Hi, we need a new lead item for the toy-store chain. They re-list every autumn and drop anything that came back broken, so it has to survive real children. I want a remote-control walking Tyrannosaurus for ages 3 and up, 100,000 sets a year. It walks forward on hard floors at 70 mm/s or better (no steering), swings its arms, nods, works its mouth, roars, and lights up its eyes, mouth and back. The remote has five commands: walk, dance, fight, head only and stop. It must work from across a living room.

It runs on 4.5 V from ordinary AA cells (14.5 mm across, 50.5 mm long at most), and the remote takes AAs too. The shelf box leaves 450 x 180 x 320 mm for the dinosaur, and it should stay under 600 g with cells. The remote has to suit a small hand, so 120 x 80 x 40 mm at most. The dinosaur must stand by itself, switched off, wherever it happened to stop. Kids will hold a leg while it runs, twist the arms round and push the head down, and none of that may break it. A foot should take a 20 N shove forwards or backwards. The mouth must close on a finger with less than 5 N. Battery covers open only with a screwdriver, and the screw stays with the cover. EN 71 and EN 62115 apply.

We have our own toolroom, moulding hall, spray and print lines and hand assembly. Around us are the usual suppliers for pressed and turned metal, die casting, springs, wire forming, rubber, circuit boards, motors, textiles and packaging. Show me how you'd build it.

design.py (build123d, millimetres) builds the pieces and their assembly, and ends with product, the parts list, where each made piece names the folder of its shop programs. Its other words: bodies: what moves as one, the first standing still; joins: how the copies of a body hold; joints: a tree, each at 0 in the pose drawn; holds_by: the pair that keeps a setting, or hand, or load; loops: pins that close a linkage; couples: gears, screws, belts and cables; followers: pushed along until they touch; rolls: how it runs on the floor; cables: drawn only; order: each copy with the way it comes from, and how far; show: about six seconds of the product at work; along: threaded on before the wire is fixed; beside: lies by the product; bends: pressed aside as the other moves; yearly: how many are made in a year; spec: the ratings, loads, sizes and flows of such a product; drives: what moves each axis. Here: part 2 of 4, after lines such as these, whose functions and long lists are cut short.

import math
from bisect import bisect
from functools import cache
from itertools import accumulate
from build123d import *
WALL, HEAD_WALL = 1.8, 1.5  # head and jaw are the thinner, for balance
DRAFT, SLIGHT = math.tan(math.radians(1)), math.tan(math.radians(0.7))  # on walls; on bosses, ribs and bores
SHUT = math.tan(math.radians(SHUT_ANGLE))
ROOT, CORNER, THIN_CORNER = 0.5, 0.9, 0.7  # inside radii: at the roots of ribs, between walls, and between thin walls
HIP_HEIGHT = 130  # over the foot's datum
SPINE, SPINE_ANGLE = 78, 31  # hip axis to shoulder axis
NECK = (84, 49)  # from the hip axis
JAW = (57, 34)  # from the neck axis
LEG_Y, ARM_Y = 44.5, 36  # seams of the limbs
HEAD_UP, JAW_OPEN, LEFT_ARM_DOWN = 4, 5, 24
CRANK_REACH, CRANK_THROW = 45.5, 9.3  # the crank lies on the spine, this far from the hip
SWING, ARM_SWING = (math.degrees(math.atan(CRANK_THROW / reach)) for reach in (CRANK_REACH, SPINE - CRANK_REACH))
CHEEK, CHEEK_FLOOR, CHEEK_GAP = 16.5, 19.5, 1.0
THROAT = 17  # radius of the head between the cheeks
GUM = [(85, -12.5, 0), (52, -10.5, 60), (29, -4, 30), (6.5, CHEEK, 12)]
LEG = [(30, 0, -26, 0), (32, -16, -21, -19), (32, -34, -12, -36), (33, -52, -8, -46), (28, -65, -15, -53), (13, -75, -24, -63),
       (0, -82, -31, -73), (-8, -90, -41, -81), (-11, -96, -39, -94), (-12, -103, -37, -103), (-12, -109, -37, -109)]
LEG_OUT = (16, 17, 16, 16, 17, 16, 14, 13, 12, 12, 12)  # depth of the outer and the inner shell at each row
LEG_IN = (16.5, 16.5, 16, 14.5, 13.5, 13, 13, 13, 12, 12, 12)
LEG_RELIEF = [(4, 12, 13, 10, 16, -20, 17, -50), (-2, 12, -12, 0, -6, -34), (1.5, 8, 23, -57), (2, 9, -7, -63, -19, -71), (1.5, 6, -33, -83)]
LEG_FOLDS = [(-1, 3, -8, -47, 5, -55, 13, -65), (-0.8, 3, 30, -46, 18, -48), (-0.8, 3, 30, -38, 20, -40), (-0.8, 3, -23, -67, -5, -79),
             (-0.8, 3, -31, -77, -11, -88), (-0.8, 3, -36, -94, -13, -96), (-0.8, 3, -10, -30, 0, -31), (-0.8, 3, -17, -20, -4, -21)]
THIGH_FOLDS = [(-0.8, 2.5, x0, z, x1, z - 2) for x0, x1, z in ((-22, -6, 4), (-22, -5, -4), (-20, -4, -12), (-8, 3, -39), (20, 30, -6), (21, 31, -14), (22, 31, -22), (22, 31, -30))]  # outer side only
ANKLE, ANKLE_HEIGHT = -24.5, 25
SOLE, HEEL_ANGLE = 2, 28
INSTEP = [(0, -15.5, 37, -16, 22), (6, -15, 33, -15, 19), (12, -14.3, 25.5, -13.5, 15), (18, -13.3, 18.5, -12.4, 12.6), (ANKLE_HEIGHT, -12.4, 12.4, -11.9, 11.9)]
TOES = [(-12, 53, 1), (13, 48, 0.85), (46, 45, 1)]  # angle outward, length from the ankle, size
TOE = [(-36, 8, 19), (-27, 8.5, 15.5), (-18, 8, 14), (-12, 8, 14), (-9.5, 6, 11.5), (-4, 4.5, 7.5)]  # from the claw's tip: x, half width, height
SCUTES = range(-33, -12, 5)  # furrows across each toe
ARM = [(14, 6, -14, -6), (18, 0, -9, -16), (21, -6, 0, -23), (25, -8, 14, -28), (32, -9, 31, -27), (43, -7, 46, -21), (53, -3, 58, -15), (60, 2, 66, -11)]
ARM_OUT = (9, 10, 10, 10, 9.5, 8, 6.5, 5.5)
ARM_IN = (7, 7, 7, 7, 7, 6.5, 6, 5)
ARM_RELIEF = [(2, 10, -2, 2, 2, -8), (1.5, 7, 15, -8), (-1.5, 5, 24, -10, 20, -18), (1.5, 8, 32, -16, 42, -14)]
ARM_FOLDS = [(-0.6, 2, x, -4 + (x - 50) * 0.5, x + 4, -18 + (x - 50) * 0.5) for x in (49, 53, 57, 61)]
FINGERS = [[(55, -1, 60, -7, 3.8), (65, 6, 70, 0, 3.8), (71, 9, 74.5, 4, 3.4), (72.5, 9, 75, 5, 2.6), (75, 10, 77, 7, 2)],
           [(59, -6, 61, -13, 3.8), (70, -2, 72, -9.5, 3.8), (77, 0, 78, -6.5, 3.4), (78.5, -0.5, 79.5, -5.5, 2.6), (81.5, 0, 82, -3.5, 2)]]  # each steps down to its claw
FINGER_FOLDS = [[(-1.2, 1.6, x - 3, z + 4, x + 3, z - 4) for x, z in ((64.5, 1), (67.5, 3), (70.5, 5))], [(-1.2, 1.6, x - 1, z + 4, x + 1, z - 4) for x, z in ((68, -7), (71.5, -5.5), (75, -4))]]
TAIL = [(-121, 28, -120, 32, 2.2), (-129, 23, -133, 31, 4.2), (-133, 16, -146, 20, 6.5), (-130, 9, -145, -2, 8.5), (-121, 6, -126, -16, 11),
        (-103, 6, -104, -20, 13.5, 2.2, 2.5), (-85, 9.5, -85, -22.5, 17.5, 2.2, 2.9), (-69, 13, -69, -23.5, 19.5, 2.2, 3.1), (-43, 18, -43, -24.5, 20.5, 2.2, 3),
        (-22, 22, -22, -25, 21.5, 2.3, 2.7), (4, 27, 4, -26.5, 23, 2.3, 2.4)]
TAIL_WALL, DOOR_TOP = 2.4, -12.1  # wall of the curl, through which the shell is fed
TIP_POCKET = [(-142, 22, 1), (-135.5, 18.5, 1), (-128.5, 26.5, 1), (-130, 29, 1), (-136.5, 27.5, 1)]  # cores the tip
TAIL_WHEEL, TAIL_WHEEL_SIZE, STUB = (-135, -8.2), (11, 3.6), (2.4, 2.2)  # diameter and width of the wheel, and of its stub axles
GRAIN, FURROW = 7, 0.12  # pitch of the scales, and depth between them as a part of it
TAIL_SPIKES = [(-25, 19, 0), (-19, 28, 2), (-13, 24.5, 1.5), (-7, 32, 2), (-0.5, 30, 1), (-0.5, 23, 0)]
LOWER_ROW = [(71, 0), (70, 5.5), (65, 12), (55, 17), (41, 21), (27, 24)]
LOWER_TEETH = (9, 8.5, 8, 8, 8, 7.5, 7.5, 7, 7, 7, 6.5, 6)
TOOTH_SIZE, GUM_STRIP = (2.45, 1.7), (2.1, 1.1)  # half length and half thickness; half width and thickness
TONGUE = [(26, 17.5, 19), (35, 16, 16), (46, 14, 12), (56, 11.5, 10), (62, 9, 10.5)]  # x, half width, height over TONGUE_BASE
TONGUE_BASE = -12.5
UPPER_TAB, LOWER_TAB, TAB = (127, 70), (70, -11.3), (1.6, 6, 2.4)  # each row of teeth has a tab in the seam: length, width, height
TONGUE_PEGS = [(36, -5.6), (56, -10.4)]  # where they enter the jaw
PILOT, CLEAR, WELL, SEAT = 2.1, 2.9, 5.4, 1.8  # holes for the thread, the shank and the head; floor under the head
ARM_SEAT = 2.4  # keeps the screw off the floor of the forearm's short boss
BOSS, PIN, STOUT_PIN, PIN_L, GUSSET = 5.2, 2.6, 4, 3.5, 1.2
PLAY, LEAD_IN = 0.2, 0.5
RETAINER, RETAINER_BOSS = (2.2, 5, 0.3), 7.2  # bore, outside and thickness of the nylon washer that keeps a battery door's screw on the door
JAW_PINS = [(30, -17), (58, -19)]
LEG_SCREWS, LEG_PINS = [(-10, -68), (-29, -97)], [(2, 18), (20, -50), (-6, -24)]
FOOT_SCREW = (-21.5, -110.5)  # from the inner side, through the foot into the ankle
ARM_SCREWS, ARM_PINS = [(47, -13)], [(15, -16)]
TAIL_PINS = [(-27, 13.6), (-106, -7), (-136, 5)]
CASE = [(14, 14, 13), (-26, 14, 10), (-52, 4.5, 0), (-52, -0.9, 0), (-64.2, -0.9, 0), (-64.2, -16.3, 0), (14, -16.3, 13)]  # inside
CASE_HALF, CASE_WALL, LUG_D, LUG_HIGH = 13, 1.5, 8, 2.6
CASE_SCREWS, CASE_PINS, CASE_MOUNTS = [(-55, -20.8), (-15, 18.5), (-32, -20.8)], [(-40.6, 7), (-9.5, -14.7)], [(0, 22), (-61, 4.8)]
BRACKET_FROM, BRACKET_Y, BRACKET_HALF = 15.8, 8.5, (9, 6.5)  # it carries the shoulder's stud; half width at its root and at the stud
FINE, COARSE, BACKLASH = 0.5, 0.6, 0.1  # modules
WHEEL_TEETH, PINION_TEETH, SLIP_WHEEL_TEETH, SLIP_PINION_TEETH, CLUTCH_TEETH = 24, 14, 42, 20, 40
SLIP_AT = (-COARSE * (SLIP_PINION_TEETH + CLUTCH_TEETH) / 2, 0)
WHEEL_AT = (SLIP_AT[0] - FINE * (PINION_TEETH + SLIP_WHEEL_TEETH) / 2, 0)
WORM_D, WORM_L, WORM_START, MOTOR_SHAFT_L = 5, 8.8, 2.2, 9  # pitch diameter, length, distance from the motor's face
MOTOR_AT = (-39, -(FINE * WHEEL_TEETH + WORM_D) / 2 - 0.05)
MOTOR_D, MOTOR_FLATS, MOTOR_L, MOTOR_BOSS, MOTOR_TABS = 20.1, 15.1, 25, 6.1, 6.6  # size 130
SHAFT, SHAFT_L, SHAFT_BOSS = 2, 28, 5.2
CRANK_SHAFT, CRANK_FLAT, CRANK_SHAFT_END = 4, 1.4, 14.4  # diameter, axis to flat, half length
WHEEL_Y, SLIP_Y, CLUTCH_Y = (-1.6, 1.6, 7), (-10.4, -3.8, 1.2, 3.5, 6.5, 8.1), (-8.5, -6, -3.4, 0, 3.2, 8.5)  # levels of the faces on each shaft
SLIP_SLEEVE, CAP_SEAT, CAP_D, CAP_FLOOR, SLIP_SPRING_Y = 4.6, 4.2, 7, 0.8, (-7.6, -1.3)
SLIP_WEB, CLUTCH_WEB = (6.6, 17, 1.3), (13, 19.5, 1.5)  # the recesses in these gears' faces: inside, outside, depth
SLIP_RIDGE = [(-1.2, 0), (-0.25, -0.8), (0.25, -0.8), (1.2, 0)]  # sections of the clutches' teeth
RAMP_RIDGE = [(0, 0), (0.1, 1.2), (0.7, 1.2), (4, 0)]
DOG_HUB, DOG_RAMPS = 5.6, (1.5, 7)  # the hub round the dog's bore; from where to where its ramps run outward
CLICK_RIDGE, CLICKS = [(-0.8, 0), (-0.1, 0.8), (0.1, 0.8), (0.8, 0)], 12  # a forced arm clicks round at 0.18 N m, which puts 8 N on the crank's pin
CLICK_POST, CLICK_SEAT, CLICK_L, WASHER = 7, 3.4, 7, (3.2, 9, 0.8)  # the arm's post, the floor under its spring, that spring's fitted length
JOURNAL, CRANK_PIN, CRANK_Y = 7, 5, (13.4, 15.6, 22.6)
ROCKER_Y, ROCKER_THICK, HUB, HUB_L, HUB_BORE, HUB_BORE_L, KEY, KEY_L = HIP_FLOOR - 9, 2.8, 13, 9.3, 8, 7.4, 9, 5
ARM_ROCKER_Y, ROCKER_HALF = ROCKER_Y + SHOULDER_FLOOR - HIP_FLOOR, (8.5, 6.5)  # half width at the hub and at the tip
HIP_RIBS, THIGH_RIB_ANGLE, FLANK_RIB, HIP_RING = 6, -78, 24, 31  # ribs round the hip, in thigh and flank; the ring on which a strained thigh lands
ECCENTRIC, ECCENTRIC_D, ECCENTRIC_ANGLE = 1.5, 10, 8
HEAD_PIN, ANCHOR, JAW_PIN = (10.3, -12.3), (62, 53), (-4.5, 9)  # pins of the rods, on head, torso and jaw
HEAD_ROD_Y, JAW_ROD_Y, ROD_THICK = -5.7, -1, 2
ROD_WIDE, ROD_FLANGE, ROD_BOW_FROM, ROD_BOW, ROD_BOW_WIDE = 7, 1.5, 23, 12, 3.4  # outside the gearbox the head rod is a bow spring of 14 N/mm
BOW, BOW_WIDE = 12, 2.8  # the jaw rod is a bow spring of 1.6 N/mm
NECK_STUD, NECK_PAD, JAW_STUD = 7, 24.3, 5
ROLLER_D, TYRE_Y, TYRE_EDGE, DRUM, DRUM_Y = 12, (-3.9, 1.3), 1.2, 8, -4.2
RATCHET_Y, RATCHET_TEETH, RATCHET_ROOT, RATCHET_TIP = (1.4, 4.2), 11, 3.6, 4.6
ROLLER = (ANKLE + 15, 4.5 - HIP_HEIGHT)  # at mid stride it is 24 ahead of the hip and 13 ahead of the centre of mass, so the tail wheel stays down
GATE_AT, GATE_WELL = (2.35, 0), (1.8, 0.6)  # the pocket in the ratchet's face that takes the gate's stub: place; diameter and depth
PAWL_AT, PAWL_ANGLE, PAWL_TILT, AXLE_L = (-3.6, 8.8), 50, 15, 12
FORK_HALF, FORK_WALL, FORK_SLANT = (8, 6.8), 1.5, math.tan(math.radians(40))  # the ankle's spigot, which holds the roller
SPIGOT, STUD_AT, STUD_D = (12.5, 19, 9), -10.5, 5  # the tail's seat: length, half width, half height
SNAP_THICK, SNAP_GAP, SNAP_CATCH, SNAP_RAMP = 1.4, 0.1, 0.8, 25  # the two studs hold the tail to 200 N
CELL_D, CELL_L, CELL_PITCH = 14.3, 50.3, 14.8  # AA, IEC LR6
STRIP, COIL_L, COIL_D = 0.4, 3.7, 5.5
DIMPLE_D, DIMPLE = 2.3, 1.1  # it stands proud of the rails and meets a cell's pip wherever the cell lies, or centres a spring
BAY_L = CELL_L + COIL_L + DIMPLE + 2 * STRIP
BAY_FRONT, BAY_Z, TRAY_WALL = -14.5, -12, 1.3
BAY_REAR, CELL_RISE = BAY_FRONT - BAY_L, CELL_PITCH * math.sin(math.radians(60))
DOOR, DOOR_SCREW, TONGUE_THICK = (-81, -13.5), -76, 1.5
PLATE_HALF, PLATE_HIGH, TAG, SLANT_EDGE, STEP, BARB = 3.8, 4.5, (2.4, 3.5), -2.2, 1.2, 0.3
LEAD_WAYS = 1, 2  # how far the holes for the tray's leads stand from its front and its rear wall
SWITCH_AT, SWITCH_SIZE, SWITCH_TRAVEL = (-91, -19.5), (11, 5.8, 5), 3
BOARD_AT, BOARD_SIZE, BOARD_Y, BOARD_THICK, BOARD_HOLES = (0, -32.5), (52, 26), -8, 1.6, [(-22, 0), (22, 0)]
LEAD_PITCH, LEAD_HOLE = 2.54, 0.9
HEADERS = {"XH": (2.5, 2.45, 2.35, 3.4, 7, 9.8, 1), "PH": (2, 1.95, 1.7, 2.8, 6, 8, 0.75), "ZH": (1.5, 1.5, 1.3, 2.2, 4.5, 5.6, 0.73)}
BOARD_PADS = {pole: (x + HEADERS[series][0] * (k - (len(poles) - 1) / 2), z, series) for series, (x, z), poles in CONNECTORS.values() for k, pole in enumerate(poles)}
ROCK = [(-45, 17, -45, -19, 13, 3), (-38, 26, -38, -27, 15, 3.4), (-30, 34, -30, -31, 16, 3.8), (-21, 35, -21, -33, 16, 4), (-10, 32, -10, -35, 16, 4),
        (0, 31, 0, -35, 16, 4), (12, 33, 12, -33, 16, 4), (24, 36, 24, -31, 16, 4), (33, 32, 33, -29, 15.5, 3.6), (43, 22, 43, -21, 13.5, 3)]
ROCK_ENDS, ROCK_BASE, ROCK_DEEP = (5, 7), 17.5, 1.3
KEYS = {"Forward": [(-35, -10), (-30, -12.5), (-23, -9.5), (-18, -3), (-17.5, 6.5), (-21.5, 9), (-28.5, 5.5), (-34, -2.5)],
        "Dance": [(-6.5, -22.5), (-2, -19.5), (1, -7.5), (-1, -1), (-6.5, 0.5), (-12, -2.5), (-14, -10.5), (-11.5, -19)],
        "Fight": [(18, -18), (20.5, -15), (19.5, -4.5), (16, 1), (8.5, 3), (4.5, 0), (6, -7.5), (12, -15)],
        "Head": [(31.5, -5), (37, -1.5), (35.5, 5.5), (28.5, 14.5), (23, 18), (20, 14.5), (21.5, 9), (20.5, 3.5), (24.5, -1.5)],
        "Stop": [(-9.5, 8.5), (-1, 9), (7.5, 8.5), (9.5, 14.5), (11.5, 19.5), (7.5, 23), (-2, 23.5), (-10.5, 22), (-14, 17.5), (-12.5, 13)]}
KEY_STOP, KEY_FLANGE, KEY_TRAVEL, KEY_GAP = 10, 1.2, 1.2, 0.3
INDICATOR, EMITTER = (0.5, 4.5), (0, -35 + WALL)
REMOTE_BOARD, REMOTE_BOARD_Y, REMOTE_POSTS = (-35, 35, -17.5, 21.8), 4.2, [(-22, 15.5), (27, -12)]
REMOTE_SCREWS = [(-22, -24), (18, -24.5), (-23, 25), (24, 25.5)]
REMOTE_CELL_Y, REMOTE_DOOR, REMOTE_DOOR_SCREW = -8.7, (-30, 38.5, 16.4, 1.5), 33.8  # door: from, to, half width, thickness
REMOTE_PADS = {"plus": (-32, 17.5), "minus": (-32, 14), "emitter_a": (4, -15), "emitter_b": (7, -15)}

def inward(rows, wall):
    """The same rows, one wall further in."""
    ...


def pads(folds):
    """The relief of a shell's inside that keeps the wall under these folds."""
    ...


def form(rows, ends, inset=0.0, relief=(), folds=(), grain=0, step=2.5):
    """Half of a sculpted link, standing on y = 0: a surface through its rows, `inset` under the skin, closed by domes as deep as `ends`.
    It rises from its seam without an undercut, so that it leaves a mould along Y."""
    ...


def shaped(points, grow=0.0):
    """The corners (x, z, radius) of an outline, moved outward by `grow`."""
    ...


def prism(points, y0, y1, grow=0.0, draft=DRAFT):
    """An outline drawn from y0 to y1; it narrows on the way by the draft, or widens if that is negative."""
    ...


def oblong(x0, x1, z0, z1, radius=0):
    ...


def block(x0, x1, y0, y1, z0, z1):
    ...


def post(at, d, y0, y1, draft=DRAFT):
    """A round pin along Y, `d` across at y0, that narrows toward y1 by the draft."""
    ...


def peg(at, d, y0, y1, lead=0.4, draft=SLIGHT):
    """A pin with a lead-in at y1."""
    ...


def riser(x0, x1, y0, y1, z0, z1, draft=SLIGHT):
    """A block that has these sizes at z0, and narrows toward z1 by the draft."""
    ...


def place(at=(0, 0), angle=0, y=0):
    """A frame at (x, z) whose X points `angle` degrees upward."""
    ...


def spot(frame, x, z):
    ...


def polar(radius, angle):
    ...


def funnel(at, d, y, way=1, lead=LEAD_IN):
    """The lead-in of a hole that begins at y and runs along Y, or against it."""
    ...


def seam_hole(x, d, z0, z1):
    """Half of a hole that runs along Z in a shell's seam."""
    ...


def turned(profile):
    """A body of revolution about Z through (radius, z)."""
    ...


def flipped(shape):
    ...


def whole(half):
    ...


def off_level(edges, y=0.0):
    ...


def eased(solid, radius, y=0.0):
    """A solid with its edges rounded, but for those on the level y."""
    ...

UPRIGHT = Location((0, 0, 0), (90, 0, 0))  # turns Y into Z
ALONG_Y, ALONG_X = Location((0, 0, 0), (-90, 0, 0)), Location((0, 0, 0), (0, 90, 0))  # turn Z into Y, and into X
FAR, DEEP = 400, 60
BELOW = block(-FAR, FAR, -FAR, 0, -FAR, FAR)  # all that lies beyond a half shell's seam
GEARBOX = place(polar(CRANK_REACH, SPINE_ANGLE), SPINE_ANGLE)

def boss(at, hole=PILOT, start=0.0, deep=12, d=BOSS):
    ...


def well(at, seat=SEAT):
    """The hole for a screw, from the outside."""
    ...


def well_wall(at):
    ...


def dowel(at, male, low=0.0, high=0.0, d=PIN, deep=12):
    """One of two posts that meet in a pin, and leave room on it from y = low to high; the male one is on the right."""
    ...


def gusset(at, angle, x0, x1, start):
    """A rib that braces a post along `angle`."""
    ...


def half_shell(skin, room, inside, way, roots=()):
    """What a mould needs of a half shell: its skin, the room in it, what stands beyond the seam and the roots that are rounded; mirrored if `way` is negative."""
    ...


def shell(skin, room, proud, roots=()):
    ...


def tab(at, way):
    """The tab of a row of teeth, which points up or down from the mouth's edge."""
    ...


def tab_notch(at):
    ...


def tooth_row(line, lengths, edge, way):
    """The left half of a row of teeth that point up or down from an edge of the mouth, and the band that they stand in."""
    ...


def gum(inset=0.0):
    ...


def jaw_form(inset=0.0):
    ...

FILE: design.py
@cache
def jaw_half(side):
    left, r, floor = side > 0, THROAT + 2.5, CHEEK_FLOOR + 0.6
    inside = [dowel(at, not left) for at in JAW_PINS] + [dowel(JAW_PIN, not left, JAW_ROD_Y - PLAY, JAW_ROD_Y + ROD_THICK + PLAY)]
    inside += [gusset(JAW_PIN, 25, -5, 5, floor + 0.3)]  # this post is also the jaw's stop
    inside += [post((0, 0), JAW_STUD + 3, CHEEK_FLOOR + 0.3, DEEP, -DRAFT).fuse(peg((0, 0), JAW_STUD, 21, CHEEK_FLOOR - 4.5)).cut(post((0, 0), 2.4, CHEEK_FLOOR - 4.5, 28))]
    with BuildPart() as room:
        add(jaw_form(HEAD_WALL))
        add([prism([(r, 25, 0), (-25, 25, 0), (-25, -30, 0), (-5, -30, 0), (-1, -r, 0), (r, -r, r - 0.5)], 0, floor, (SHUT - DRAFT) * floor, SHUT), prism(oblong(15, 23, 0, 12), 0, 3)])  # room for the throat and its lamp
        add(inside, mode=Mode.SUBTRACT)
        add([tab_notch(LOWER_TAB), *(seam_hole(x, PIN + 0.15, z - 3, z + 2) for x, z in TONGUE_PEGS)])
    return half_shell(jaw_form(), room.part, inside, side)


def make_jaw_left():
    return shell(*jaw_half(1))


def make_jaw_right():
    return shell(*jaw_half(-1))


def make_lower_teeth():
    teeth, band = tooth_row(LOWER_ROW, LOWER_TEETH, GUM, 1)
    with BuildPart() as row:
        add(band & block(0, 90, 0, 40, -20, 20) & gum(-GUM_STRIP[1]))
        add(teeth)
        add([gum(), BELOW], mode=Mode.SUBTRACT)
        mirror(about=Plane.XZ)
        add(tab(LOWER_TAB, -1))
    return row.part


def tongue_form(inset=0.0):
    groove = [(-1, 4, 30, 0, 58, 0)]
    return Pos(0, 0, TONGUE_BASE) * UPRIGHT * form([(x, w, x, -w, h, 3.5) for x, w, h in TONGUE], (4, 4), inset, groove, grain=GRAIN - 2)


def make_tongue():
    with BuildPart() as tongue:
        add(tongue_form())
        add(tongue_form(1.3), mode=Mode.SUBTRACT)
        add(whole(gum()), mode=Mode.SUBTRACT)
        add([UPRIGHT * post((x, 0), PIN, z - 2, 20, -SLIGHT) & tongue_form(0.8) for x, z in TONGUE_PEGS])
    return tongue.part


# ---- Limbs
def hub(top, seat):
    """On an inner shell: the collar outside, which ends at `top`, and the boss inside, which ends at `seat`."""
    return post((0, 0), HUB + 2, seat + 1, top), post((0, 0), HUB + 1.6, seat, DEEP, -DRAFT)


def heel():
    """What is cut from under the heel, in the foot's frame, so that the foot can tip back on its roller."""
    return Pos(ROLLER[0] - ANKLE, 0, SOLE) * Rot(0, HEEL_ANGLE, 0) * block(-35, 5, -35, 35, -15, 0)


def on_fork(x, height):
    """A point of the leg at this height over the foot's datum, on a line that slants forward from x at the ankle."""
    return ANKLE + x + (ANKLE_HEIGHT - height) * FORK_SLANT, height - HIP_HEIGHT


def leg_form(outer, inset=0.0):
    rows = [(*row, w, 2.3, 2.1) for row, w in zip(LEG, LEG_OUT if outer else LEG_IN)]
    folds = LEG_FOLDS + THIGH_FOLDS * outer
    return form(rows, (28, 6), inset, LEG_RELIEF[0 if outer else 2:] + pads(folds) * bool(inset), folds, GRAIN).cut(
        prism(oblong(-60, 20, -150, ANKLE_HEIGHT - HIP_HEIGHT), 0, 30, inset, -SLIGHT))


def thigh_ribs(seat):
    """A tube round the hub's seat, and ribs that carry a sideways pull on the foot from it into the rim."""
    tube = post((0, 0), HUB + 1.6, 0, DEEP, -SLIGHT)
    ribs = [gusset((0, 0), THIGH_RIB_ANGLE + 360 / HIP_RIBS * k, HUB / 2, 80, 0) for k in range(HIP_RIBS)]
    star = tube.fuse(*ribs).solid()
    star = star.fillet(CORNER, [edge for edge in new_edges(tube, *ribs, combined=star) if edge.bounding_box().size.Y > 1])
    return star.cut(post((0, 0), HUB - 1.4, 0, seat, SLIGHT))


@cache
def leg_parts(outer):
    (x, z), (long, wide), top, gap = ROLLER, FORK_HALF, ANKLE_HEIGHT, FORK_HALF[0] - FORK_WALL - 0.15
    face = LEG_Y - ROCKER_Y - HUB_L
    seat = face - KEY_L - SEAT
    collar, _ = hub(face, seat)
    square = place(angle=SPINE_ANGLE - SWING) * prism(oblong(-KEY / 2, KEY / 2, -KEY / 2, KEY / 2, 1), face - KEY_L, face + 1, 0.05 - SLIGHT * KEY_L, -SLIGHT)
    fork = [on_fork(-long, top + 1), on_fork(-long, 9), (x - 2, z - 3), on_fork(long, 3), on_fork(long, top + 1)]
    with BuildPart() as skin:
        add(leg_form(outer))
        add(prism(fork, 0, wide))
        if not outer:
            add([collar, post((0, 0), HIP_RING, 8, face - 0.1).cut(post((0, 0), HIP_RING - 3, face, 8))])
            roots = [edge for edge in skin.edges(Select.NEW) if math.hypot((edge @ 0.5).X, (edge @ 0.5).Z) > HUB]  # of the ring
            add([square, post((0, 0), CLEAR, 10, face, 0), post(FOOT_SCREW, PILOT + 0.1, wide, 0, SLIGHT)] + [well(at) for at in LEG_SCREWS], mode=Mode.SUBTRACT)
    inside = [(boss if outer else well_wall)(at) for at in LEG_SCREWS] + [dowel(at, outer) for at in LEG_PINS]
    inside += [post(FOOT_SCREW, BOSS, 0, wide, -SLIGHT)] * (not outer)
    with BuildPart() as room:
        add(leg_form(outer, WALL))
        if not outer:
            add(thigh_ribs(seat), mode=Mode.SUBTRACT)
            roots += off_level(room.edges(Select.NEW))
        add(prism([on_fork(-gap, top + 3), on_fork(-gap, 1), on_fork(gap, 1), on_fork(gap, top + 3)], 0, RATCHET_Y[1] + PLAY, draft=SHUT))
        add(post(ROLLER, ROLLER_D + 1.6, 0, RATCHET_Y[1] + PLAY, SHUT))
        add(inside, mode=Mode.SUBTRACT)
        add([post(at, SHAFT + 0.04, 0, AXLE_L / 2 + 0.05, 0) for at in (ROLLER, spot(place(ROLLER, PAWL_TILT), *PAWL_AT))])
    return skin.part, room.part, inside, [] if outer else roots


def leg_half(outer, side):
    *parts, roots = leg_parts(outer)
    return half_shell(*parts, side if outer else -side, roots)


@cache
def make_left_leg_outer():
    return shell(*leg_half(True, 1))


@cache
def make_left_leg_inner():
    return shell(*leg_half(False, 1))


def make_right_leg_outer():
    return mirror(make_left_leg_outer(), Plane.XZ)


def make_right_leg_inner():
    return mirror(make_left_leg_inner(), Plane.XZ)


def foot_form(inset=0.0):
    rings = [Wire([Edge.make_ellipse((x1 - x0) / 2 - inset, (y1 - y0) / 2 - inset, Plane(((x0 + x1) / 2, (y0 + y1) / 2, z - inset)))]) for z, x0, x1, y0, y1 in INSTEP]
    toes = [Rot(0, 0, angle) * UPRIGHT * form([(length + x, w * size, length + x, -w * size, h * size) for x, w, h in TOE], (8, 4), inset,
                                             folds=[(-0.8, 2, length + x, -8, length + x, 8) for x in SCUTES], grain=GRAIN - 2) for angle, length, size in TOES]
    foot = Solid.make_loft(rings)
    for toe in toes:
        foot = foot.fuse(toe)
    return foot.cut(block(-FAR, FAR, -FAR, FAR, -FAR, SOLE))


def foot_screw_hole():
    at, wide = (FOOT_SCREW[0] - ANKLE, FOOT_SCREW[1] + HIP_HEIGHT), FORK_HALF[1]
    return post(at, WELL, -wide - SEAT, -DEEP, -SLIGHT).fuse(post(at, CLEAR, -wide, -wide - SEAT, 0))


@cache
def foot_parts():
    """The foot is a moulding of its own, so that its toes leave the mould."""
    (x, z), (long, wide), top = (FOOT_SCREW[0] - ANKLE, FOOT_SCREW[1] + HIP_HEIGHT), FORK_HALF, ANKLE_HEIGHT + 1
    pocket = [(-long - 1, SOLE), *((long + 0.15 + (ANKLE_HEIGHT - high) * FORK_SLANT, high) for high in (SOLE, top)), (-long - 1, top)]
    with BuildPart() as room:
        add(foot_form(WALL))
        add(riser(x - 4, x + 4, -15, -wide, z - 4, top, -SLIGHT), mode=Mode.SUBTRACT)
        add([prism(pocket, -wide - 1, wide + 1, draft=0) & riser(-long - 0.15, 30, -wide, wide + 0.15, top, SOLE, -SLIGHT), heel() & riser(-21, 18, -34, 34, SOLE, 20, SHUT)])
    return foot_form().cut(foot_screw_hole()), room.part


def foot_half(side):
    return *(flipped(part) if side < 0 else part for part in foot_parts()), []


@cache
def make_left_foot():
    return shell(*foot_half(1))


def make_right_foot():
    return mirror(make_left_foot(), Plane.XZ)


def arm_form(outer, inset=0.0):
    return form([(*row, w, 2.2) for row, w in zip(ARM, ARM_OUT if outer else ARM_IN)], (15, 6), inset, ARM_RELIEF if outer else (), ARM_FOLDS, GRAIN - 2)

@cache
def arm_parts(outer, click_angle):
    face = ARM_Y - ARM_ROCKER_Y - HUB_L
    collar, seat = hub(face, face - CLICK_SEAT)
    notches = [place(angle=click_angle, y=face) * flipped(ridge) for ridge in ridges(CLICK_RIDGE, CLICKS, 0, CLICK_POST / 2 - 0.5, HUB / 2)]
    with BuildPart() as skin:
        add(arm_form(outer))
        for finger, folds in zip(FINGERS, FINGER_FOLDS):
            add(form(finger, (3, 3), folds=folds))
        if not outer:
            add(collar)
            add([post((0, 0), CLICK_POST + PLAY, 0, face, 0), *notches] + [well(at, ARM_SEAT) for at in ARM_SCREWS], mode=Mode.SUBTRACT)
    inside = [boss(at, deep=6.4) if outer else well_wall(at) for at in ARM_SCREWS] + [dowel(at, outer, deep=4.5) for at in ARM_PINS]
    inside += [seat] * (not outer)
    with BuildPart() as room:
        add(arm_form(outer, WALL))
        add(inside, mode=Mode.SUBTRACT)
    return skin.part, room.part, inside


def arm_half(outer, side):
    click_angle = SPINE_ANGLE - side * ARM_SWING + (LEFT_ARM_DOWN if side > 0 else 0)
    return half_shell(*arm_parts(outer, 0 if outer else click_angle), side if outer else -side)


@cache
def make_left_arm_outer():
    return shell(*arm_half(True, 1))


def make_left_arm_inner():
    return shell(*arm_half(False, 1))


def make_right_arm_outer():
    return mirror(make_left_arm_outer(), Plane.XZ)


def make_right_arm_inner():
    return shell(*arm_half(False, -1))


# ---- Tail, with the cells as a counterweight
@cache
def tail_form(inset=0.0, grain=GRAIN - 1):
    curl = inward([(*row, 2.3, 2.3)[:7] for row in TAIL[2:7]], TAIL_WALL - WALL)[:-1]
    return form(curl + TAIL[6:], (7, 8), inset) if inset else form(TAIL, (3, 8), grain=grain)


def tray_tongues():
    """x from, x to and half width of the tray's two tongues."""
    return (BAY_FRONT + TRAY_WALL - 0.5, BAY_FRONT + 6, 12), (DOOR[0] - 3.5, BAY_REAR - TRAY_WALL + 0.5, 10)


@cache
def tail_skin():
    """The outside that both halves share."""
    with BuildPart() as skin:
        add(tail_form())
        add(prism(TAIL_SPIKES, 0, 2, draft=0.2))
        add([prism(oblong(0, 30, -50, 50), -1, 50, draft=-DRAFT), post((STUD_AT, 0), STUD_D + 0.2, 18, 26, -SLIGHT)], mode=Mode.SUBTRACT)
        add(prism(oblong(*DOOR, -35, DOOR_TOP - 0.2), 0, 25, 0.05, -SLIGHT), mode=Mode.SUBTRACT)  # the door's window, which the cavity forms
    return skin.part


@cache
def tail_half(side):
    left, (length, across, high), (x, z), (long, wide, tall) = side > 0, SPIGOT, SWITCH_AT, SWITCH_SIZE
    inside = [post(at, BOSS, 0, DEEP, -SLIGHT) if left else dowel(at, True) for at in TAIL_PINS]
    inside += [post(TAIL_WHEEL, STUB[0] + 3.2, 0, 30, -SLIGHT), post((STUD_AT, 0), STUD_D + 3, across + SNAP_GAP, 30, -SLIGHT)]  # the wheel's bearing, and the eye that the stud snaps into
    inside += [prism(oblong(-length, -0.6, *sorted((way * (high + 0.15), way * (high + 1.25)))), 0, 30, draft=-SLIGHT) for way in (1, -1)]  # the socket's ribs
    inside += [prism(oblong(-length, -0.6, *sorted((way * (high - 2), way * (high + 0.7)))), across + 0.1, 30, draft=-SLIGHT) for way in (1, -1)]  # ledges that centre the spigot
    inside += [prism(oblong(-length + 0.1, -7.2, BAY_Z - 1.4, -high - 0.7), 8, 30, draft=-SLIGHT), prism(oblong(DOOR[0] - 4.8, DOOR[0] - 0.5, BAY_Z - 1.6, BAY_Z + 2.8), 6, 30, draft=-SLIGHT)]
    inside += [prism(oblong(x - long / 2 - 1.3, x + long / 2 + 1.3, z - 4, z + tall + 1.3), 0, 30, draft=-SLIGHT).cut(
        prism(oblong(x - long / 2 + 0.4, x + long / 2 - 0.4, z + 0.5, z + tall - 0.2), -1, 30))]
    pocket = block(x - long / 2 - 0.1, x + long / 2 + 0.1, 0, wide / 2 + 0.1, z, z + tall + 0.1)  # the switch's
    with BuildPart() as room:
        add(tail_form(WALL))
        add(inside, mode=Mode.SUBTRACT)
        add([block(x0 - 0.1, x1 + 0.1, 0, half + 0.1, BAY_Z - 0.05, BAY_Z + TONGUE_THICK + 0.05) for x0, x1, half in tray_tongues()])
        add([block(x - 3.2, x + 3.2, 0, 1.6, z - 6, z + 1), block(x - 4, x + 4, 0, 1.5, z + 1, z + tall + 2), pocket, prism(TIP_POCKET, 0, 2, draft=0.3)])
        add([post(TAIL_WHEEL, TAIL_WHEEL_SIZE[0] + 1.2, 0, TAIL_WHEEL_SIZE[1] / 2 + PLAY), post(TAIL_WHEEL, STUB[0] + 0.35, 0, TAIL_WHEEL_SIZE[1] / 2 + STUB[1] + 0.7, SLIGHT)])
        if left:
            add([post(at, PIN + 0.16, 0, PIN_L + 1, SLIGHT) for at in TAIL_PINS])
    return half_shell(tail_skin(), room.part, inside, side)


def make_tail_left():
    return shell(*tail_half(1))


def make_tail_right():
    return shell(*tail_half(-1))


def make_tail_wheel():
    d, wide = TAIL_WHEEL_SIZE
    with BuildPart() as wheel:
        add([peg((0, 0), d, 0, wide / 2, 0.5), peg((0, 0), STUB[0], wide / 2, wide / 2 + STUB[1], 0.3)])
        mirror(about=Plane.XZ)
    return wheel.part


@cache
def tail_door_parts():
    window = UPRIGHT * prism(oblong(DOOR[0] + 0.3, DOOR[1], -30, 30), DOOR_TOP, -30, -0.15)
    drill = lambda d, z0, z1, draft=0: UPRIGHT * post((DOOR_SCREW, 0), d, z0, z1, draft)
    seat = BAY_Z - 5
    with BuildPart() as skin:
        add(whole(tail_form(grain=0) & window))
        add(block(DOOR[1] - 3, DOOR[1] + 2.2, -4, 4, -23.9, -21.8).cut(block(DOOR[1] - 0.3, 0, -5, 5, -30, -22.9)))  # the tab that hooks behind the tail's wall
        add([drill(WELL, seat - SEAT, -30, -DRAFT), drill(CLEAR, seat + 1, -25)], mode=Mode.SUBTRACT)
    ribs = [UPRIGHT * prism(oblong(x - 0.6, x + 0.6, -11, 11), BAY_Z - CELL_D / 2 - 0.2, -30, draft=-DRAFT) for x in (-28, -58)]
    with BuildPart() as room:
        add(whole(tail_form(WALL)) & riser(DOOR[0] - 3, DOOR[1] + 5, -30, 30, DOOR_TOP, -30, SHUT))
        add(ribs + [drill(WELL + 2.4, seat, -30, -DRAFT), block(DOOR[1] - 3, DOOR[1] + 2.2, -4, 4, -30, -21.8)], mode=Mode.SUBTRACT)
    return skin.part, room.part, []


def make_tail_door():
    return shell(*tail_door_parts())


# ---- Gearbox
def gear(teeth, module, y0, y1, gap_first=False, backlash=BACKLASH):
    """Involute teeth of 20 degrees, with a tooth or a gap on +X."""
    pitch, edges = teeth * module / 2, []
    base, root, tip = pitch * math.cos(math.radians(20)), pitch - 1.25 * module, pitch + module
    involute = lambda r: math.tan(a := math.acos(min(base / r, 1))) - a
    half = lambda r: math.degrees((math.pi * module - backlash) / (4 * pitch) + involute(pitch) - involute(r))
    for k in range(teeth):
        at = lambda r, side, tooth=k: (lambda x, z: (x, y0, z))(*polar(r, 360 / teeth * (tooth + gap_first / 2) + side * half(r)))
        low = max(base, root)
        for side in (-1, 1):
            edges.append(Edge.make_three_point_arc(at(low, side), at((low + tip) / 2, side), at(tip, side)))
            edges += [Edge.make_line(at(root, side), at(base, side))] if base > root else []
        edges += [Edge.make_line(at(tip, -1), at(tip, 1)), Edge.make_line(at(root, 1), at(root, -1, k + 1))]
    return Solid.extrude(Face(Wire(edges)), (0, y1 - y0, 0))


def ridges(section, count, y, inner, outer):
    """A clutch's teeth, which run outward across a face."""
    ridge = Solid.extrude(Face(Wire.make_polygon([(inner, y + high, along) for along, high in section])), (outer - inner, 0, 0))
    return [place(angle=360 / count * k) * ridge for k in range(count)]


def recess(inner, outer, y, depth):
    """A ring that thins a gear's web."""
    return post((0, 0), outer, y, y - depth).cut(post((0, 0), inner, y, y - depth, -DRAFT))


@cache
def case_half(side):
    left, inner, (mx, mz) = side > 0, CASE_HALF - CASE_WALL, MOTOR_AT
    lugs = [(at, LUG_HIGH if left else 6.5, CLEAR if left else PILOT) for at in CASE_SCREWS] + [(at, LUG_HIGH, STOUT_PIN + PLAY) for at in CASE_MOUNTS]
    seats = ((WHEEL_AT, WHEEL_Y[2] + PLAY), (SLIP_AT, SLIP_Y[5] + PLAY)) if left else ((WHEEL_AT, PLAY - WHEEL_Y[0]), (SLIP_AT, PLAY - SLIP_Y[0]))
    shoulder, (root, tip) = SPINE - CRANK_REACH, BRACKET_HALF
    studs = ((-CRANK_REACH, 0), ROCKER_Y), ((shoulder, 0), ARM_ROCKER_Y)
    bracket = lambda x0: [(x0, -root, 0), (shoulder + tip, -tip, tip - 0.5), (shoulder + tip, tip, tip - 0.5), (x0, root, 0)]
    with BuildPart() as skin:
        add([eased(prism(CASE, 0, CASE_HALF, CASE_WALL), THIN_CORNER + CASE_WALL), prism(bracket(10), 0, CASE_HALF)] + [post(at, SHAFT_BOSS, CASE_HALF, SHAFT_L / 2 + 1.3) for at, _ in seats])
        add([prism(oblong(x - LUG_D / 2, x + LUG_D / 2, *sorted((mz, z + math.copysign(LUG_D / 2, z))), LUG_D / 2 - 0.2), 0, high) for (x, z), high, _ in lugs])
        add([solid for at, y in studs for solid in (peg(at, HUB_BORE - PLAY, CASE_HALF, y + 7, LEAD_IN), post(at, HUB - 2.5, CASE_HALF, y - PLAY))])  # the rockers' studs and their shoulders
        add([post(at, hole - 0.05, 0, high, -SLIGHT) for at, high, hole in lugs], mode=Mode.SUBTRACT)
    inside = [post(at, SHAFT_BOSS, y, inner, -DRAFT) for at, y in seats] + [post((0, 0), JOURNAL + (3 if left else 5), CLUTCH_Y[5] + PLAY if left else PLAY - CLUTCH_Y[1], inner, -DRAFT)]
    inside += [prism(oblong(x - 0.6, x + 0.6, mz - 10, mz + 10), MOTOR_D / 2 + 0.05, inner, draft=-DRAFT) for x in (mx - 6, mx - 16)]  # the motor's cradle
    inside += [prism(oblong(mx + 0.15, mx + 1.35, mz - 10, mz + 4.2), 0, inner, draft=-SLIGHT).cut(Solid.make_cylinder(MOTOR_BOSS / 2 + 0.05, 5, Plane((mx - 1, 0, mz), z_dir=(1, 0, 0))))]
    pins = [dowel(at, not left, deep=PIN_L + 1) for at in CASE_PINS]
    with BuildPart() as room:
        add(eased(prism(CASE, 0, inner), THIN_CORNER))
        add(inside + pins, mode=Mode.SUBTRACT)
        add([prism(oblong(BRACKET_FROM, shoulder + 10, -12, 12), 0, BRACKET_Y, draft=SHUT), eased(prism(bracket(BRACKET_FROM - 0.8), BRACKET_Y, inner, -CASE_WALL), THIN_CORNER, BRACKET_Y)])
        add([funnel(at, SHAFT + 0.1, y, lead=0.7) for at, y in seats] + [post(at, HUB_BORE - 3.2, MOTOR_D / 2, y + 5.5) for at, y in studs])
        add([post(at, SHAFT + 0.02, SHAFT_L / 2 + 0.05, y - 0.1, -SLIGHT) for at, y in seats] + [post((0, 0), JOURNAL + PLAY + 0.15, 5, CASE_HALF + 1, SLIGHT),
             prism(oblong(mx - MOTOR_L - 3, mx - MOTOR_L + 1, mz - 3.3, mz + 3.3), 0, 8, draft=SHUT)])
        if not left:
            add(prism(oblong(8, 18, -11, 2.5), 0, PLAY - CLUTCH_Y[1], 0.3, SHUT))  # the head rod's way out
    return half_shell(skin.part, room.part, pins, side)


def make_case_left():
    return shell(*case_half(1))


def make_case_right():
    return shell(*case_half(-1))


def worm_bore():
    r = SHAFT / 2 - 0.02
    return turned([(0, -20), (r + 0.3, -20), (r + 0.3, WORM_START), (r, WORM_START + LEAD_IN), (r, MOTOR_SHAFT_L), (0, MOTOR_SHAFT_L)])


def make_worm():
    """One start, right hand. Its origin is the motor's face, and its blind bore stops on the shaft's end."""
    lead, tip, root, end = math.pi * FINE, WORM_D / 2 + FINE, WORM_D / 2 - 1.25 * FINE, WORM_START + WORM_L
    half = lambda r: 360 * (lead / 4 - BACKLASH / 4 - (r - WORM_D / 2) * math.tan(math.radians(20))) / lead
    turn = 270 - 360 * (WHEEL_AT[0] - MOTOR_AT[0] - WORM_START) / lead
    at = lambda r, angle: (*polar(r, turn + angle), WORM_START)
    flanks = [Edge.make_spline([at(r, side * half(r)) for r in (root + (tip - root) * k / 5 for k in range(6))]) for side in (-1, 1)]
    section = Face(Wire([*flanks, Edge.make_three_point_arc(at(tip, -half(tip)), at(tip, 0), at(tip, half(tip))),
                         Edge.make_three_point_arc(at(root, half(root)), at(root, 180), at(root, -half(root)))]))
    with BuildPart() as worm:
        add(Solid.extrude_linear_with_rotation(section, (0, 0, WORM_START), (0, 0, WORM_L), 360 * WORM_L / lead))
        add(turned([(0, WORM_START), (root - 0.1, WORM_START), (tip + 0.1, WORM_START + 2), (tip + 0.1, end - 2), (root - 0.1, end), (0, end)]), mode=Mode.INTERSECT)
        add(worm_bore(), mode=Mode.SUBTRACT)
    return worm.part


def make_worm_wheel():
    low, middle, high = WHEEL_Y
    with BuildPart() as wheel:
        add([gear(WHEEL_TEETH, FINE, low, middle, backlash=BACKLASH / 2), gear(PINION_TEETH, FINE, middle, high)])
        add(post((0, 0), SHAFT + 0.1, low, high, 0), mode=Mode.SUBTRACT)
    return wheel.part


def make_slip_wheel():
    """Its sleeve carries pinion, spring and cap, so that the clutch goes into the case as a closed unit."""
    with BuildPart() as wheel:
        add([gear(SLIP_WHEEL_TEETH, FINE, *SLIP_Y[3:5], gap_first=True), post((0, 0), SLIP_SLEEVE, *SLIP_Y[4:]), *ridges(SLIP_RIDGE, 6, SLIP_Y[3], 3, 5)])
        add([post((0, 0), SLIP_SLEEVE, SLIP_Y[3], SLIP_SPRING_Y[0], SLIGHT), peg((0, 0), CAP_SEAT, SLIP_SPRING_Y[0], SLIP_Y[0] + CAP_FLOOR, 0.2, 0)])
        add([post((0, 0), SHAFT + 0.1, SLIP_Y[3], 10, 0), post((0, 0), SHAFT + 0.1, SLIP_Y[3], -12, -SLIGHT), recess(*SLIP_WEB[:2], SLIP_Y[4], SLIP_WEB[2])], mode=Mode.SUBTRACT)
    return wheel.part


def make_slip_pinion():
    with BuildPart() as pinion:
        add([gear(SLIP_PINION_TEETH, COARSE, *SLIP_Y[1:3]), post((0, 0), 10.4, *SLIP_Y[2:4])])
        add([post((0, 0), SLIP_SLEEVE + 0.15, -5, 5, 0), post((0, 0), SLIP_SPRING[0] + 0.5, SLIP_Y[1], SLIP_SPRING_Y[1]), *ridges(SLIP_RIDGE, 6, SLIP_Y[3], 2, 6)], mode=Mode.SUBTRACT)
    return pinion.part


def make_slip_cap():
    """It is pressed on the sleeve as far as its floor, which is the clutch's second bearing."""
    top = SLIP_SPRING_Y[0]
    with BuildPart() as cap:
        add(post((0, 0), CAP_D, top, SLIP_Y[0]))
        add([post((0, 0), CAP_SEAT - 0.1, top, SLIP_Y[0] + CAP_FLOOR, 0), funnel((0, 0), CAP_SEAT - 0.1, top, -1, 0.3), post((0, 0), SHAFT + 0.1, top, SLIP_Y[0], 0)], mode=Mode.SUBTRACT)
    return cap.part


def flatted(y0, y1, more):
    """A hole for a flatted length of the crank shaft, `more` larger than it."""
    return post((0, 0), CRANK_SHAFT + more, y0, y1, 0).cut(block(CRANK_FLAT + more / 2, 5, -20, 20, -5, 5))


def make_clutch_gear():
    """It runs loose on the round of the crank shaft, carries the head's eccentric, and drives the dog forward only."""
    with BuildPart() as wheel:
        add([gear(CLUTCH_TEETH, COARSE, *CLUTCH_Y[2:4], gap_first=True), post(polar(ECCENTRIC, ECCENTRIC_ANGLE), ECCENTRIC_D, *CLUTCH_Y[1:3], 0),
             post((0, 0), JOURNAL - 0.6, CLUTCH_Y[1], CLUTCH_Y[0]), *ridges(RAMP_RIDGE, 3, CLUTCH_Y[3], 3, 5.4)])
        add([post((0, 0), CRANK_SHAFT + 0.1, -10, 2, 0), recess(*CLUTCH_WEB[:2], CLUTCH_Y[3], CLUTCH_WEB[2])], mode=Mode.SUBTRACT)
    return wheel.part


def make_clutch_dog():
    """Its ramps run in to a round hub, so that in reverse the ends of the gear's teeth meet no wall."""
    with BuildPart() as dog:
        add(post((0, 0), 12, *CLUTCH_Y[3:5]))
        add(ridges(RAMP_RIDGE, 3, CLUTCH_Y[3], *DOG_RAMPS), mode=Mode.SUBTRACT)
        add(post((0, 0), DOG_HUB, *CLUTCH_Y[3:5], -DRAFT))
        add(flatted(-1, 5, 0.15), mode=Mode.SUBTRACT)
    return dog.part


CRANK_SHAFT_PROFILE = [(0, -CRANK_SHAFT_END), *((CRANK_SHAFT / 2 - less, way * (CRANK_SHAFT_END - back)) for way in (-1, 1) for less, back in ((0.3, 0), (0, 0.3))[::-way]), (0, CRANK_SHAFT_END)]
CRANK_FLATS = (-CRANK_SHAFT_END, CLUTCH_Y[0]), (CLUTCH_Y[3], CRANK_SHAFT_END)


def make_crank_shaft():
    """It lies along Z. Both flats are on one side, so the two like cranks go on only 180 degrees apart; the longer one also drives the dog."""
    with BuildPart() as shaft:
        add(turned(CRANK_SHAFT_PROFILE))
        add([block(CRANK_FLAT, 5, -5, 5, *span) for span in CRANK_FLATS], mode=Mode.SUBTRACT)
    return shaft.part


def make_crank():
    """Its blind hole stops on the shaft's end."""
    with BuildPart() as crank:
        add([post((0, 0), 2 * CRANK_THROW + CRANK_PIN + 2, *CRANK_Y[:2]), peg((0, CRANK_THROW), CRANK_PIN, *CRANK_Y[1:], draft=0)])
        fillet(crank.edges().filter_by_position(Axis.Y, CRANK_Y[1], CRANK_Y[1]).sort_by(SortBy.LENGTH)[0], 0.4)
        add(peg((0, 0), JOURNAL, CRANK_Y[0], CLUTCH_Y[5], 0.3, 0))
        add([flatted(0, CRANK_SHAFT_END, -0.06), post((0, 0), CRANK_SHAFT + 0.6, CLUTCH_Y[5], CLUTCH_Y[5] + 1, 1)], mode=Mode.SUBTRACT)
    return crank.part


def lever(reach, top):
    """A rocker's arm and hub, and what is cut from them: the slot for the crank's pin, the bore for the gearcase's stud, and the screw's hole."""
    far, slot, (root, tip) = reach + CRANK_THROW, (CRANK_PIN + PLAY) / 2, ROCKER_HALF
    solids = [post((0, 0), HUB + 5, 0, ROCKER_THICK), prism([(0, -root), (far + tip, -tip, tip - 0.5), (far + tip, tip, tip - 0.5), (0, root)], 0, ROCKER_THICK), peg((0, 0), HUB, ROCKER_THICK, HUB_L, 0.3, 0)]
    return solids, [prism(oblong(reach - CRANK_THROW - slot - 0.3, far + slot + 0.3, -slot, slot, slot - 0.05), 0, ROCKER_THICK, draft=0),
                    post((0, 0), HUB_BORE, 0, HUB_BORE_L, 0), funnel((0, 0), HUB_BORE, 0), post((0, 0), PILOT + 0.1, top, HUB_BORE_L, SLIGHT)]


def make_rocker():
    """It swings a leg by its square end."""
    solids, holes = lever(CRANK_REACH, HUB_L + KEY_L)
    with BuildPart() as rocker:
        add([*solids, prism(oblong(-KEY / 2, KEY / 2, -KEY / 2, KEY / 2, 1), HUB_L, HUB_L + KEY_L - 0.1, draft=SLIGHT)])
        add(holes, mode=Mode.SUBTRACT)
    return rocker.part


CLICK_TOP = HUB_L + CLICK_SEAT + CLICK_L


def make_arm_rocker():
    """It swings an arm by a ring of teeth, on which a spring holds the arm."""
    solids, holes = lever(SPINE - CRANK_REACH, CLICK_TOP)
    with BuildPart() as rocker:
        add([*solids, peg((0, 0), CLICK_POST, HUB_L, CLICK_TOP), *ridges(CLICK_RIDGE, CLICKS, HUB_L, CLICK_POST / 2 + 0.3, HUB / 2 - 0.4)])
        add(holes, mode=Mode.SUBTRACT)
    return rocker.part


HEAD_FRAME = place(NECK, HEAD_UP)
JAW_FRAME = HEAD_FRAME * place(JAW, -JAW_OPEN)
HEAD_ROD = spot(GEARBOX, *polar(ECCENTRIC, ECCENTRIC_ANGLE)), spot(HEAD_FRAME, *HEAD_PIN)
JAW_ROD = ANCHOR, spot(JAW_FRAME, *JAW_PIN)


def make_head_rod():
    """The bow gives 3.2 mm, at 45 N, until a head that is pressed down lands on its stop."""
    length, half, top = math.dist(*HEAD_ROD), ROD_WIDE / 2, ROD_THICK + ROD_FLANGE
    with BuildPart() as rod:
        with BuildSketch(Plane.XZ) as bow:
            SlotArc(Edge.make_three_point_arc((ROD_BOW_FROM, 0), ((ROD_BOW_FROM + length) / 2, ROD_BOW), (length, 0)), ROD_BOW_WIDE)
            with Locations((ROD_BOW_FROM, 0), (length, 0)):
                Circle(STOUT_PIN / 2 + 1.8)
        for amount in (ROD_FLANGE, -top):
            extrude(bow.sketch, amount=amount, taper=1)
        add([post((0, 0), ECCENTRIC_D + 4, 0, ROD_THICK), prism(oblong(0, ROD_BOW_FROM, -half, half), 0, ROD_THICK)])
        add([post((0, 0), ECCENTRIC_D + PLAY, 0, ROD_THICK, 0), post((length, 0), STOUT_PIN + PLAY, -ROD_FLANGE, top, 0)], mode=Mode.SUBTRACT)
    return rod.part


def make_jaw_rod():
    """The bow gives when the jaw is forced, and keeps the bite under 2 N."""
    length = math.dist(*JAW_ROD)
    with BuildPart() as rod:
        with BuildSketch(Plane.XZ):
            SlotArc(Edge.make_three_point_arc((0, 0), (length / 2, BOW), (length, 0)), BOW_WIDE)
            with Locations((0, 0), (length, 0)):
                Circle(PIN / 2 + 1.9)
                Circle((PIN + PLAY) / 2, mode=Mode.SUBTRACT)
        extrude(amount=-ROD_THICK)
    return rod.part


def coil(outer, wire, length):
    with BuildPart() as spring:
        add(turned([(outer / 2 - wire, 0), (outer / 2, 0), (outer / 2, length), (outer / 2 - wire, length)]))
    return spring.part


SLIP_SPRING, CLUTCH_SPRING = (6.2, 0.6, SLIP_SPRING_Y[1] - SLIP_SPRING_Y[0]), (5.6, 0.35, CLUTCH_Y[5] - CLUTCH_Y[4])  # outside, wire, fitted length
CLICK_SPRING, CELL_SPRING = (9.2, 0.9, CLICK_L), (COIL_D, 0.45, COIL_L)


def make_slip_spring():
    return coil(*SLIP_SPRING)


def make_clutch_spring():
    return coil(*CLUTCH_SPRING)


def make_click_spring():
    return coil(*CLICK_SPRING)


# ---- Sole rollers
def splines(y0, y1):
    """They key the tyre to its drum."""
    return [place(angle=60 * k) * block(DRUM / 2 - 0.6, DRUM / 2 + 0.5, y0, y1, -0.6, 0.6) for k in range(6)]


def make_roller():
    teeth = [polar(r, PAWL_ANGLE + 360 / RATCHET_TEETH * k + lag) for k in range(RATCHET_TEETH) for r, lag in ((RATCHET_TIP, 0), (RATCHET_ROOT, -2))]
    with BuildPart() as roller:
        add([peg((0, 0), DRUM, RATCHET_Y[0], DRUM_Y, 0.3, 0), prism(teeth, *RATCHET_Y, draft=0), *splines(DRUM_Y + 0.6, RATCHET_Y[0])])
        add([post((0, 0), SHAFT + 0.15, -5, 5, 0), post(GATE_AT, GATE_WELL[0], RATCHET_Y[1], RATCHET_Y[1] - GATE_WELL[1], 0.2)], mode=Mode.SUBTRACT)
    return roller.part


def make_tyre():
    with BuildPart() as tyre:
        add(post((0, 0), ROLLER_D, *TYRE_Y, 0))
        fillet(tyre.edges().filter_by(GeomType.CIRCLE), TYRE_EDGE)  # the toy leans on each foot in turn
        add([post((0, 0), DRUM - 0.3, -5, 5, 0), *splines(-5, 5)], mode=Mode.SUBTRACT)
    return tyre.part


def make_pawl():
    finger = [polar(RATCHET_ROOT + 0.08, PAWL_ANGLE + 3), polar(RATCHET_TIP + 0.6, PAWL_ANGLE + 3), (1.8, 7.4), (PAWL_AT[0], PAWL_AT[1] + 1.6), (PAWL_AT[0], PAWL_AT[1] - 1.6), (0.6, 5.1)]
    with BuildPart() as pawl:
        add([post((0, 0), SHAFT + 2.4, RATCHET_Y[1], DRUM_Y, SLIGHT), prism([(x - PAWL_AT[0], z - PAWL_AT[1]) for x, z in finger], RATCHET_Y[0] + 2 * PLAY + 0.1, RATCHET_Y[1], draft=0)])
        add(post((0, 0), SHAFT + PLAY, -5, 5, 0), mode=Mode.SUBTRACT)
    return pawl.part


# ---- Cell bays. A contact stands on y = 0 and faces +Y, with a cell's axis at z = 0.
def barbed(x0, x1):
    """A contact's lower edge, with a barb at each side that bites into its rail."""
    side = [(0, 2, 0), (BARB, 0.9, 0), (0, 0.7, 0), (0, 0, 0.3)]
    return [(x0 - x, z - PLATE_HIGH, r) for x, z, r in side] + [(x1 + x, z - PLATE_HIGH, r) for x, z, r in side[::-1]]


WIDE_HALF = CELL_PITCH / 2 + PLATE_HALF
END_CONTACT = [*barbed(-PLATE_HALF, PLATE_HALF), (PLATE_HALF, PLATE_HIGH, 0.5), (TAG[0] / 2, PLATE_HIGH, 0.4),
               (TAG[0] / 2, PLATE_HIGH + TAG[1], 0.8), (-TAG[0] / 2, PLATE_HIGH + TAG[1], 0.8), (-TAG[0] / 2, PLATE_HIGH, 0.4), (-PLATE_HALF, PLATE_HIGH, 0.5)]
BRIDGE_CONTACT = [*barbed(-WIDE_HALF, WIDE_HALF), (WIDE_HALF, PLATE_HIGH, 0.5), (-WIDE_HALF, PLATE_HIGH, 0.5)]
SLANT_CONTACT = [*barbed(SLANT_EDGE, WIDE_HALF), (WIDE_HALF, PLATE_HIGH, 0.5), (WIDE_HALF - STEP, PLATE_HIGH, 0.4), (4.5, CELL_RISE + PLATE_HIGH, 1),
                 (SLANT_EDGE + STEP, CELL_RISE + PLATE_HIGH, 0.5), (SLANT_EDGE + STEP, PLATE_HIGH, 0.4), (SLANT_EDGE, PLATE_HIGH, 0.5)]
SLANT_COIL = SLANT_EDGE + STEP + STRIP + COIL_D / 2
END_DIMPLES, BRIDGE_DIMPLES, SLANT_DIMPLES = [(0, 0)], [(-CELL_PITCH / 2, 0), (CELL_PITCH / 2, 0)], [(CELL_PITCH / 2, 0), (SLANT_COIL, CELL_RISE)]
NEST = [(x, z + CELL_RISE / 3, CELL_PITCH / 2) for x, z in (polar(CELL_PITCH / math.sqrt(3) + CELL_PITCH, angle) for angle in (90, 210, 330))]  # round three cells
TRAY_FRONT, TRAY_REAR = Location((BAY_FRONT, 0, BAY_Z), (0, 0, 90)), Location((BAY_REAR, 0, BAY_Z), (0, 0, -90))
REMOTE_LEFT, REMOTE_RIGHT = (Pos(way * BAY_L / 2, REMOTE_CELL_Y, 0) * ALONG_Y * Rot(0, 0, way * 90) for way in (-1, 1))


def contact(edge, dimples):
    with BuildPart() as plate:
        add(prism(edge, 0, STRIP, draft=0))
        for y, mode in ((STRIP, Mode.ADD), (0, Mode.SUBTRACT)):
            add([post(at, DIMPLE_D + 2 * DIMPLE, y, y + DIMPLE, 1) for at in dimples], mode=mode)
    return plate.part


def make_end_contact():
    return contact(END_CONTACT, END_DIMPLES)


def make_bridge_contact():
    return contact(BRIDGE_CONTACT, BRIDGE_DIMPLES)


def make_slant_contact():
    return contact(SLANT_CONTACT, SLANT_DIMPLES)


def make_cell_spring():
    return coil(*CELL_SPRING)


def rails(frame, *plates):
    """Grooved rails that grip the edges of contacts; a plate is (x from, x to, z of its cell)."""
    grooves = [riser(x0, x1, 0, STRIP, z + PLATE_HIGH, -20, -SLIGHT) & block(x0, x1, -1, 1, -20, 30) for x0, x1, z in plates]
    return [frame * riser(x - 0.9, x + 0.9, -0.6, 1.15, z - PLATE_HIGH, 25, -SLIGHT).cut(*grooves) for x0, x1, z in plates for x in (x0 - 0.1, x1 + 0.1)]


def retainer_seat(at, y, way):
    """The washer lies in here while the door's screw first cuts through it."""
    return post(at, RETAINER[1] + PLAY, y, y + way * (RETAINER[2] + 0.1), 0)


def end_plate(x, z=0.0):
    return x - PLATE_HALF, x + PLATE_HALF, z


def tray_tongue(wall, tip, half):
    """It grows out of the tray's end wall with a round above and below."""
    back, low, high = wall - math.copysign(0.5, tip - wall), BAY_Z, BAY_Z + TONGUE_THICK
    return prism([(back, low - 1), (wall, low - 1), (wall, low, ROOT), (tip, low), (tip, high), (wall, high, ROOT), (wall, high + 1), (back, high + 1)], -half, half, draft=0)

@cache
def tray_parts():
    inner, outer = (TRAY_FRONT * prism(NEST, -3, BAY_L + 3, wall, 0) for wall in (0, TRAY_WALL))
    between = lambda wall, z0, z1: riser(BAY_REAR - wall, BAY_FRONT + wall, -30, 30, z0, z1)
    hollow, pilot = between(0.35, BAY_Z - PLATE_HIGH, 30), UPRIGHT * post((DOOR_SCREW, 0), PILOT + 0.04, BAY_Z - 5, 0, SLIGHT)
    tongues = [tray_tongue(BAY_FRONT + TRAY_WALL + 0.25, *tray_tongues()[0][1:]), tray_tongue(BAY_REAR - TRAY_WALL - 0.25, *tray_tongues()[1][::2])]
    under = block(-FAR, FAR, -30, 30, -30, BAY_Z)
    ways = [frame * UPRIGHT * post((x, -off), 3, z + 5, 30, -SHUT) for (frame, x, z), off in zip(((TRAY_FRONT, 0, CELL_RISE), (TRAY_REAR, -CELL_PITCH / 2, 0)), LEAD_WAYS)]  # for the leads
    with BuildPart() as skin:
        add(outer & between(TRAY_WALL + 0.3, BAY_Z, 30))
        add([tongue.cut(under) for tongue in tongues])
        add([*ways, pilot], mode=Mode.SUBTRACT)
    guides = rails(TRAY_FRONT, end_plate(0, CELL_RISE), (-WIDE_HALF, WIDE_HALF, 0))
    guides += rails(TRAY_REAR, end_plate(-CELL_PITCH / 2), (SLANT_EDGE, WIDE_HALF, 0))
    with BuildPart() as room:
        nest = (inner & hollow).solid()
        add(nest.fillet(THIN_CORNER, [edge for edge in nest.edges() if edge.bounding_box().size.X < 1 and edge.center().Z > BAY_Z - 2]) & block(-FAR, FAR, -30, 30, BAY_Z, 30))
        add(guides + ways, mode=Mode.SUBTRACT)
    below = between(TRAY_WALL + 0.3, BAY_Z, BAY_Z - PLATE_HIGH)
    ends = (outer & below).cut(hollow).fuse(*(part for guide in guides if (part := guide & below)), *(tongue & under for tongue in tongues))
    return skin.part, room.part, [ends, (UPRIGHT * post((DOOR_SCREW, 0), RETAINER_BOSS, BAY_Z, BAY_Z - 5)).cut(pilot, UPRIGHT * retainer_seat((DOOR_SCREW, 0), BAY_Z - 5, 1))]


def make_cell_tray():
    return shell(*tray_parts())


# ---- Boards, bare
def bare_board(extent, holes, pads):
    """A pad is (x, z, hole)."""
    x0, x1, z0, z1 = extent
    with BuildPart() as board:
        with BuildSketch():
            with Locations(((x0 + x1) / 2, -(z0 + z1) / 2)):
                Rectangle(x1 - x0, z1 - z0)
            for x, z, d in (*((*at, CLEAR) for at in holes), *pads):
                with Locations((x, -z)):
                    Circle(d / 2, mode=Mode.SUBTRACT)
        extrude(amount=BOARD_THICK)
    return board.part


MAIN_BOARD = (-BOARD_SIZE[0] / 2, BOARD_SIZE[0] / 2, -BOARD_SIZE[1] / 2, BOARD_SIZE[1] / 2)


def make_main_board():
    return bare_board(MAIN_BOARD, BOARD_HOLES, [(x, z, HEADERS[series][-1]) for x, z, series in BOARD_PADS.values()])


def make_remote_board():
    return bare_board(REMOTE_BOARD, REMOTE_POSTS, [(*at, LEAD_HOLE) for at in (*REMOTE_PADS.values(), *((INDICATOR[0] + way * LEAD_PITCH / 2, INDICATOR[1]) for way in (-1, 1)))])


# ---- Remote
def pebble(edge, levels):
    """A key's outline through levels (y, growth, size)."""
    middle = sum((Vector(p) for p in edge), Vector()) / len(edge)
    rings = [[middle + (p - middle) * size for p, *_ in shaped(edge, grow)] for _, grow, size in levels]
    return Solid.make_loft([Wire([Edge.make_spline([(p.X, y, p.Y) for p in ring], periodic=True, parameters=list(range(len(edge) + 1)))]) for ring, (y, *_) in zip(rings, levels)], ruled=True)


def emitter_seat():
    """A block in each shell's nose, and what is cut from it: the lens's hole, a groove that holds the lamp's flange both ways, and a slot for its leads."""
    x, z = EMITTER
    cuts = [seam_hole(x, 3.06, z - 4, z + 1), block(x - 2, x + 2, 0, 2, z + 0.15, z + 1.25), block(x - 1.8, x + 1.8, 0, 0.5, z + 1, z + 3)]
    return prism(oblong(x - 3.2, x + 3.2, z - 3, z + 2.5), 0, 20, draft=-SLIGHT), cuts


@cache
def remote_top_parts():
    with BuildPart() as skin:
        add(form(ROCK, ROCK_ENDS, grain=GRAIN - 2))
        add([pebble(edge, [(KEY_STOP - 1, KEY_GAP, 1), (20, KEY_GAP + 0.15, 1)]) for edge in KEYS.values()] + [post(INDICATOR, 3.1, 9, 20, 0)], mode=Mode.SUBTRACT)
    inside = [boss(at, deep=8) for at in REMOTE_SCREWS] + [boss(at, start=REMOTE_BOARD_Y + BOARD_THICK, deep=7) for at in REMOTE_POSTS]
    nose, seat = emitter_seat()
    with BuildPart() as room:
        add(form(ROCK, ROCK_ENDS, WALL))
        add([*inside, nose], mode=Mode.SUBTRACT)
        for edge in KEYS.values():
            add(pebble(edge, [(KEY_STOP, 1.4, 1), (20, 1.6, 1)]), mode=Mode.SUBTRACT)  # the keys' guides
        add(seat)
    return half_shell(skin.part, room.part, [], 1)


def make_remote_top():
    return shell(*remote_top_parts())
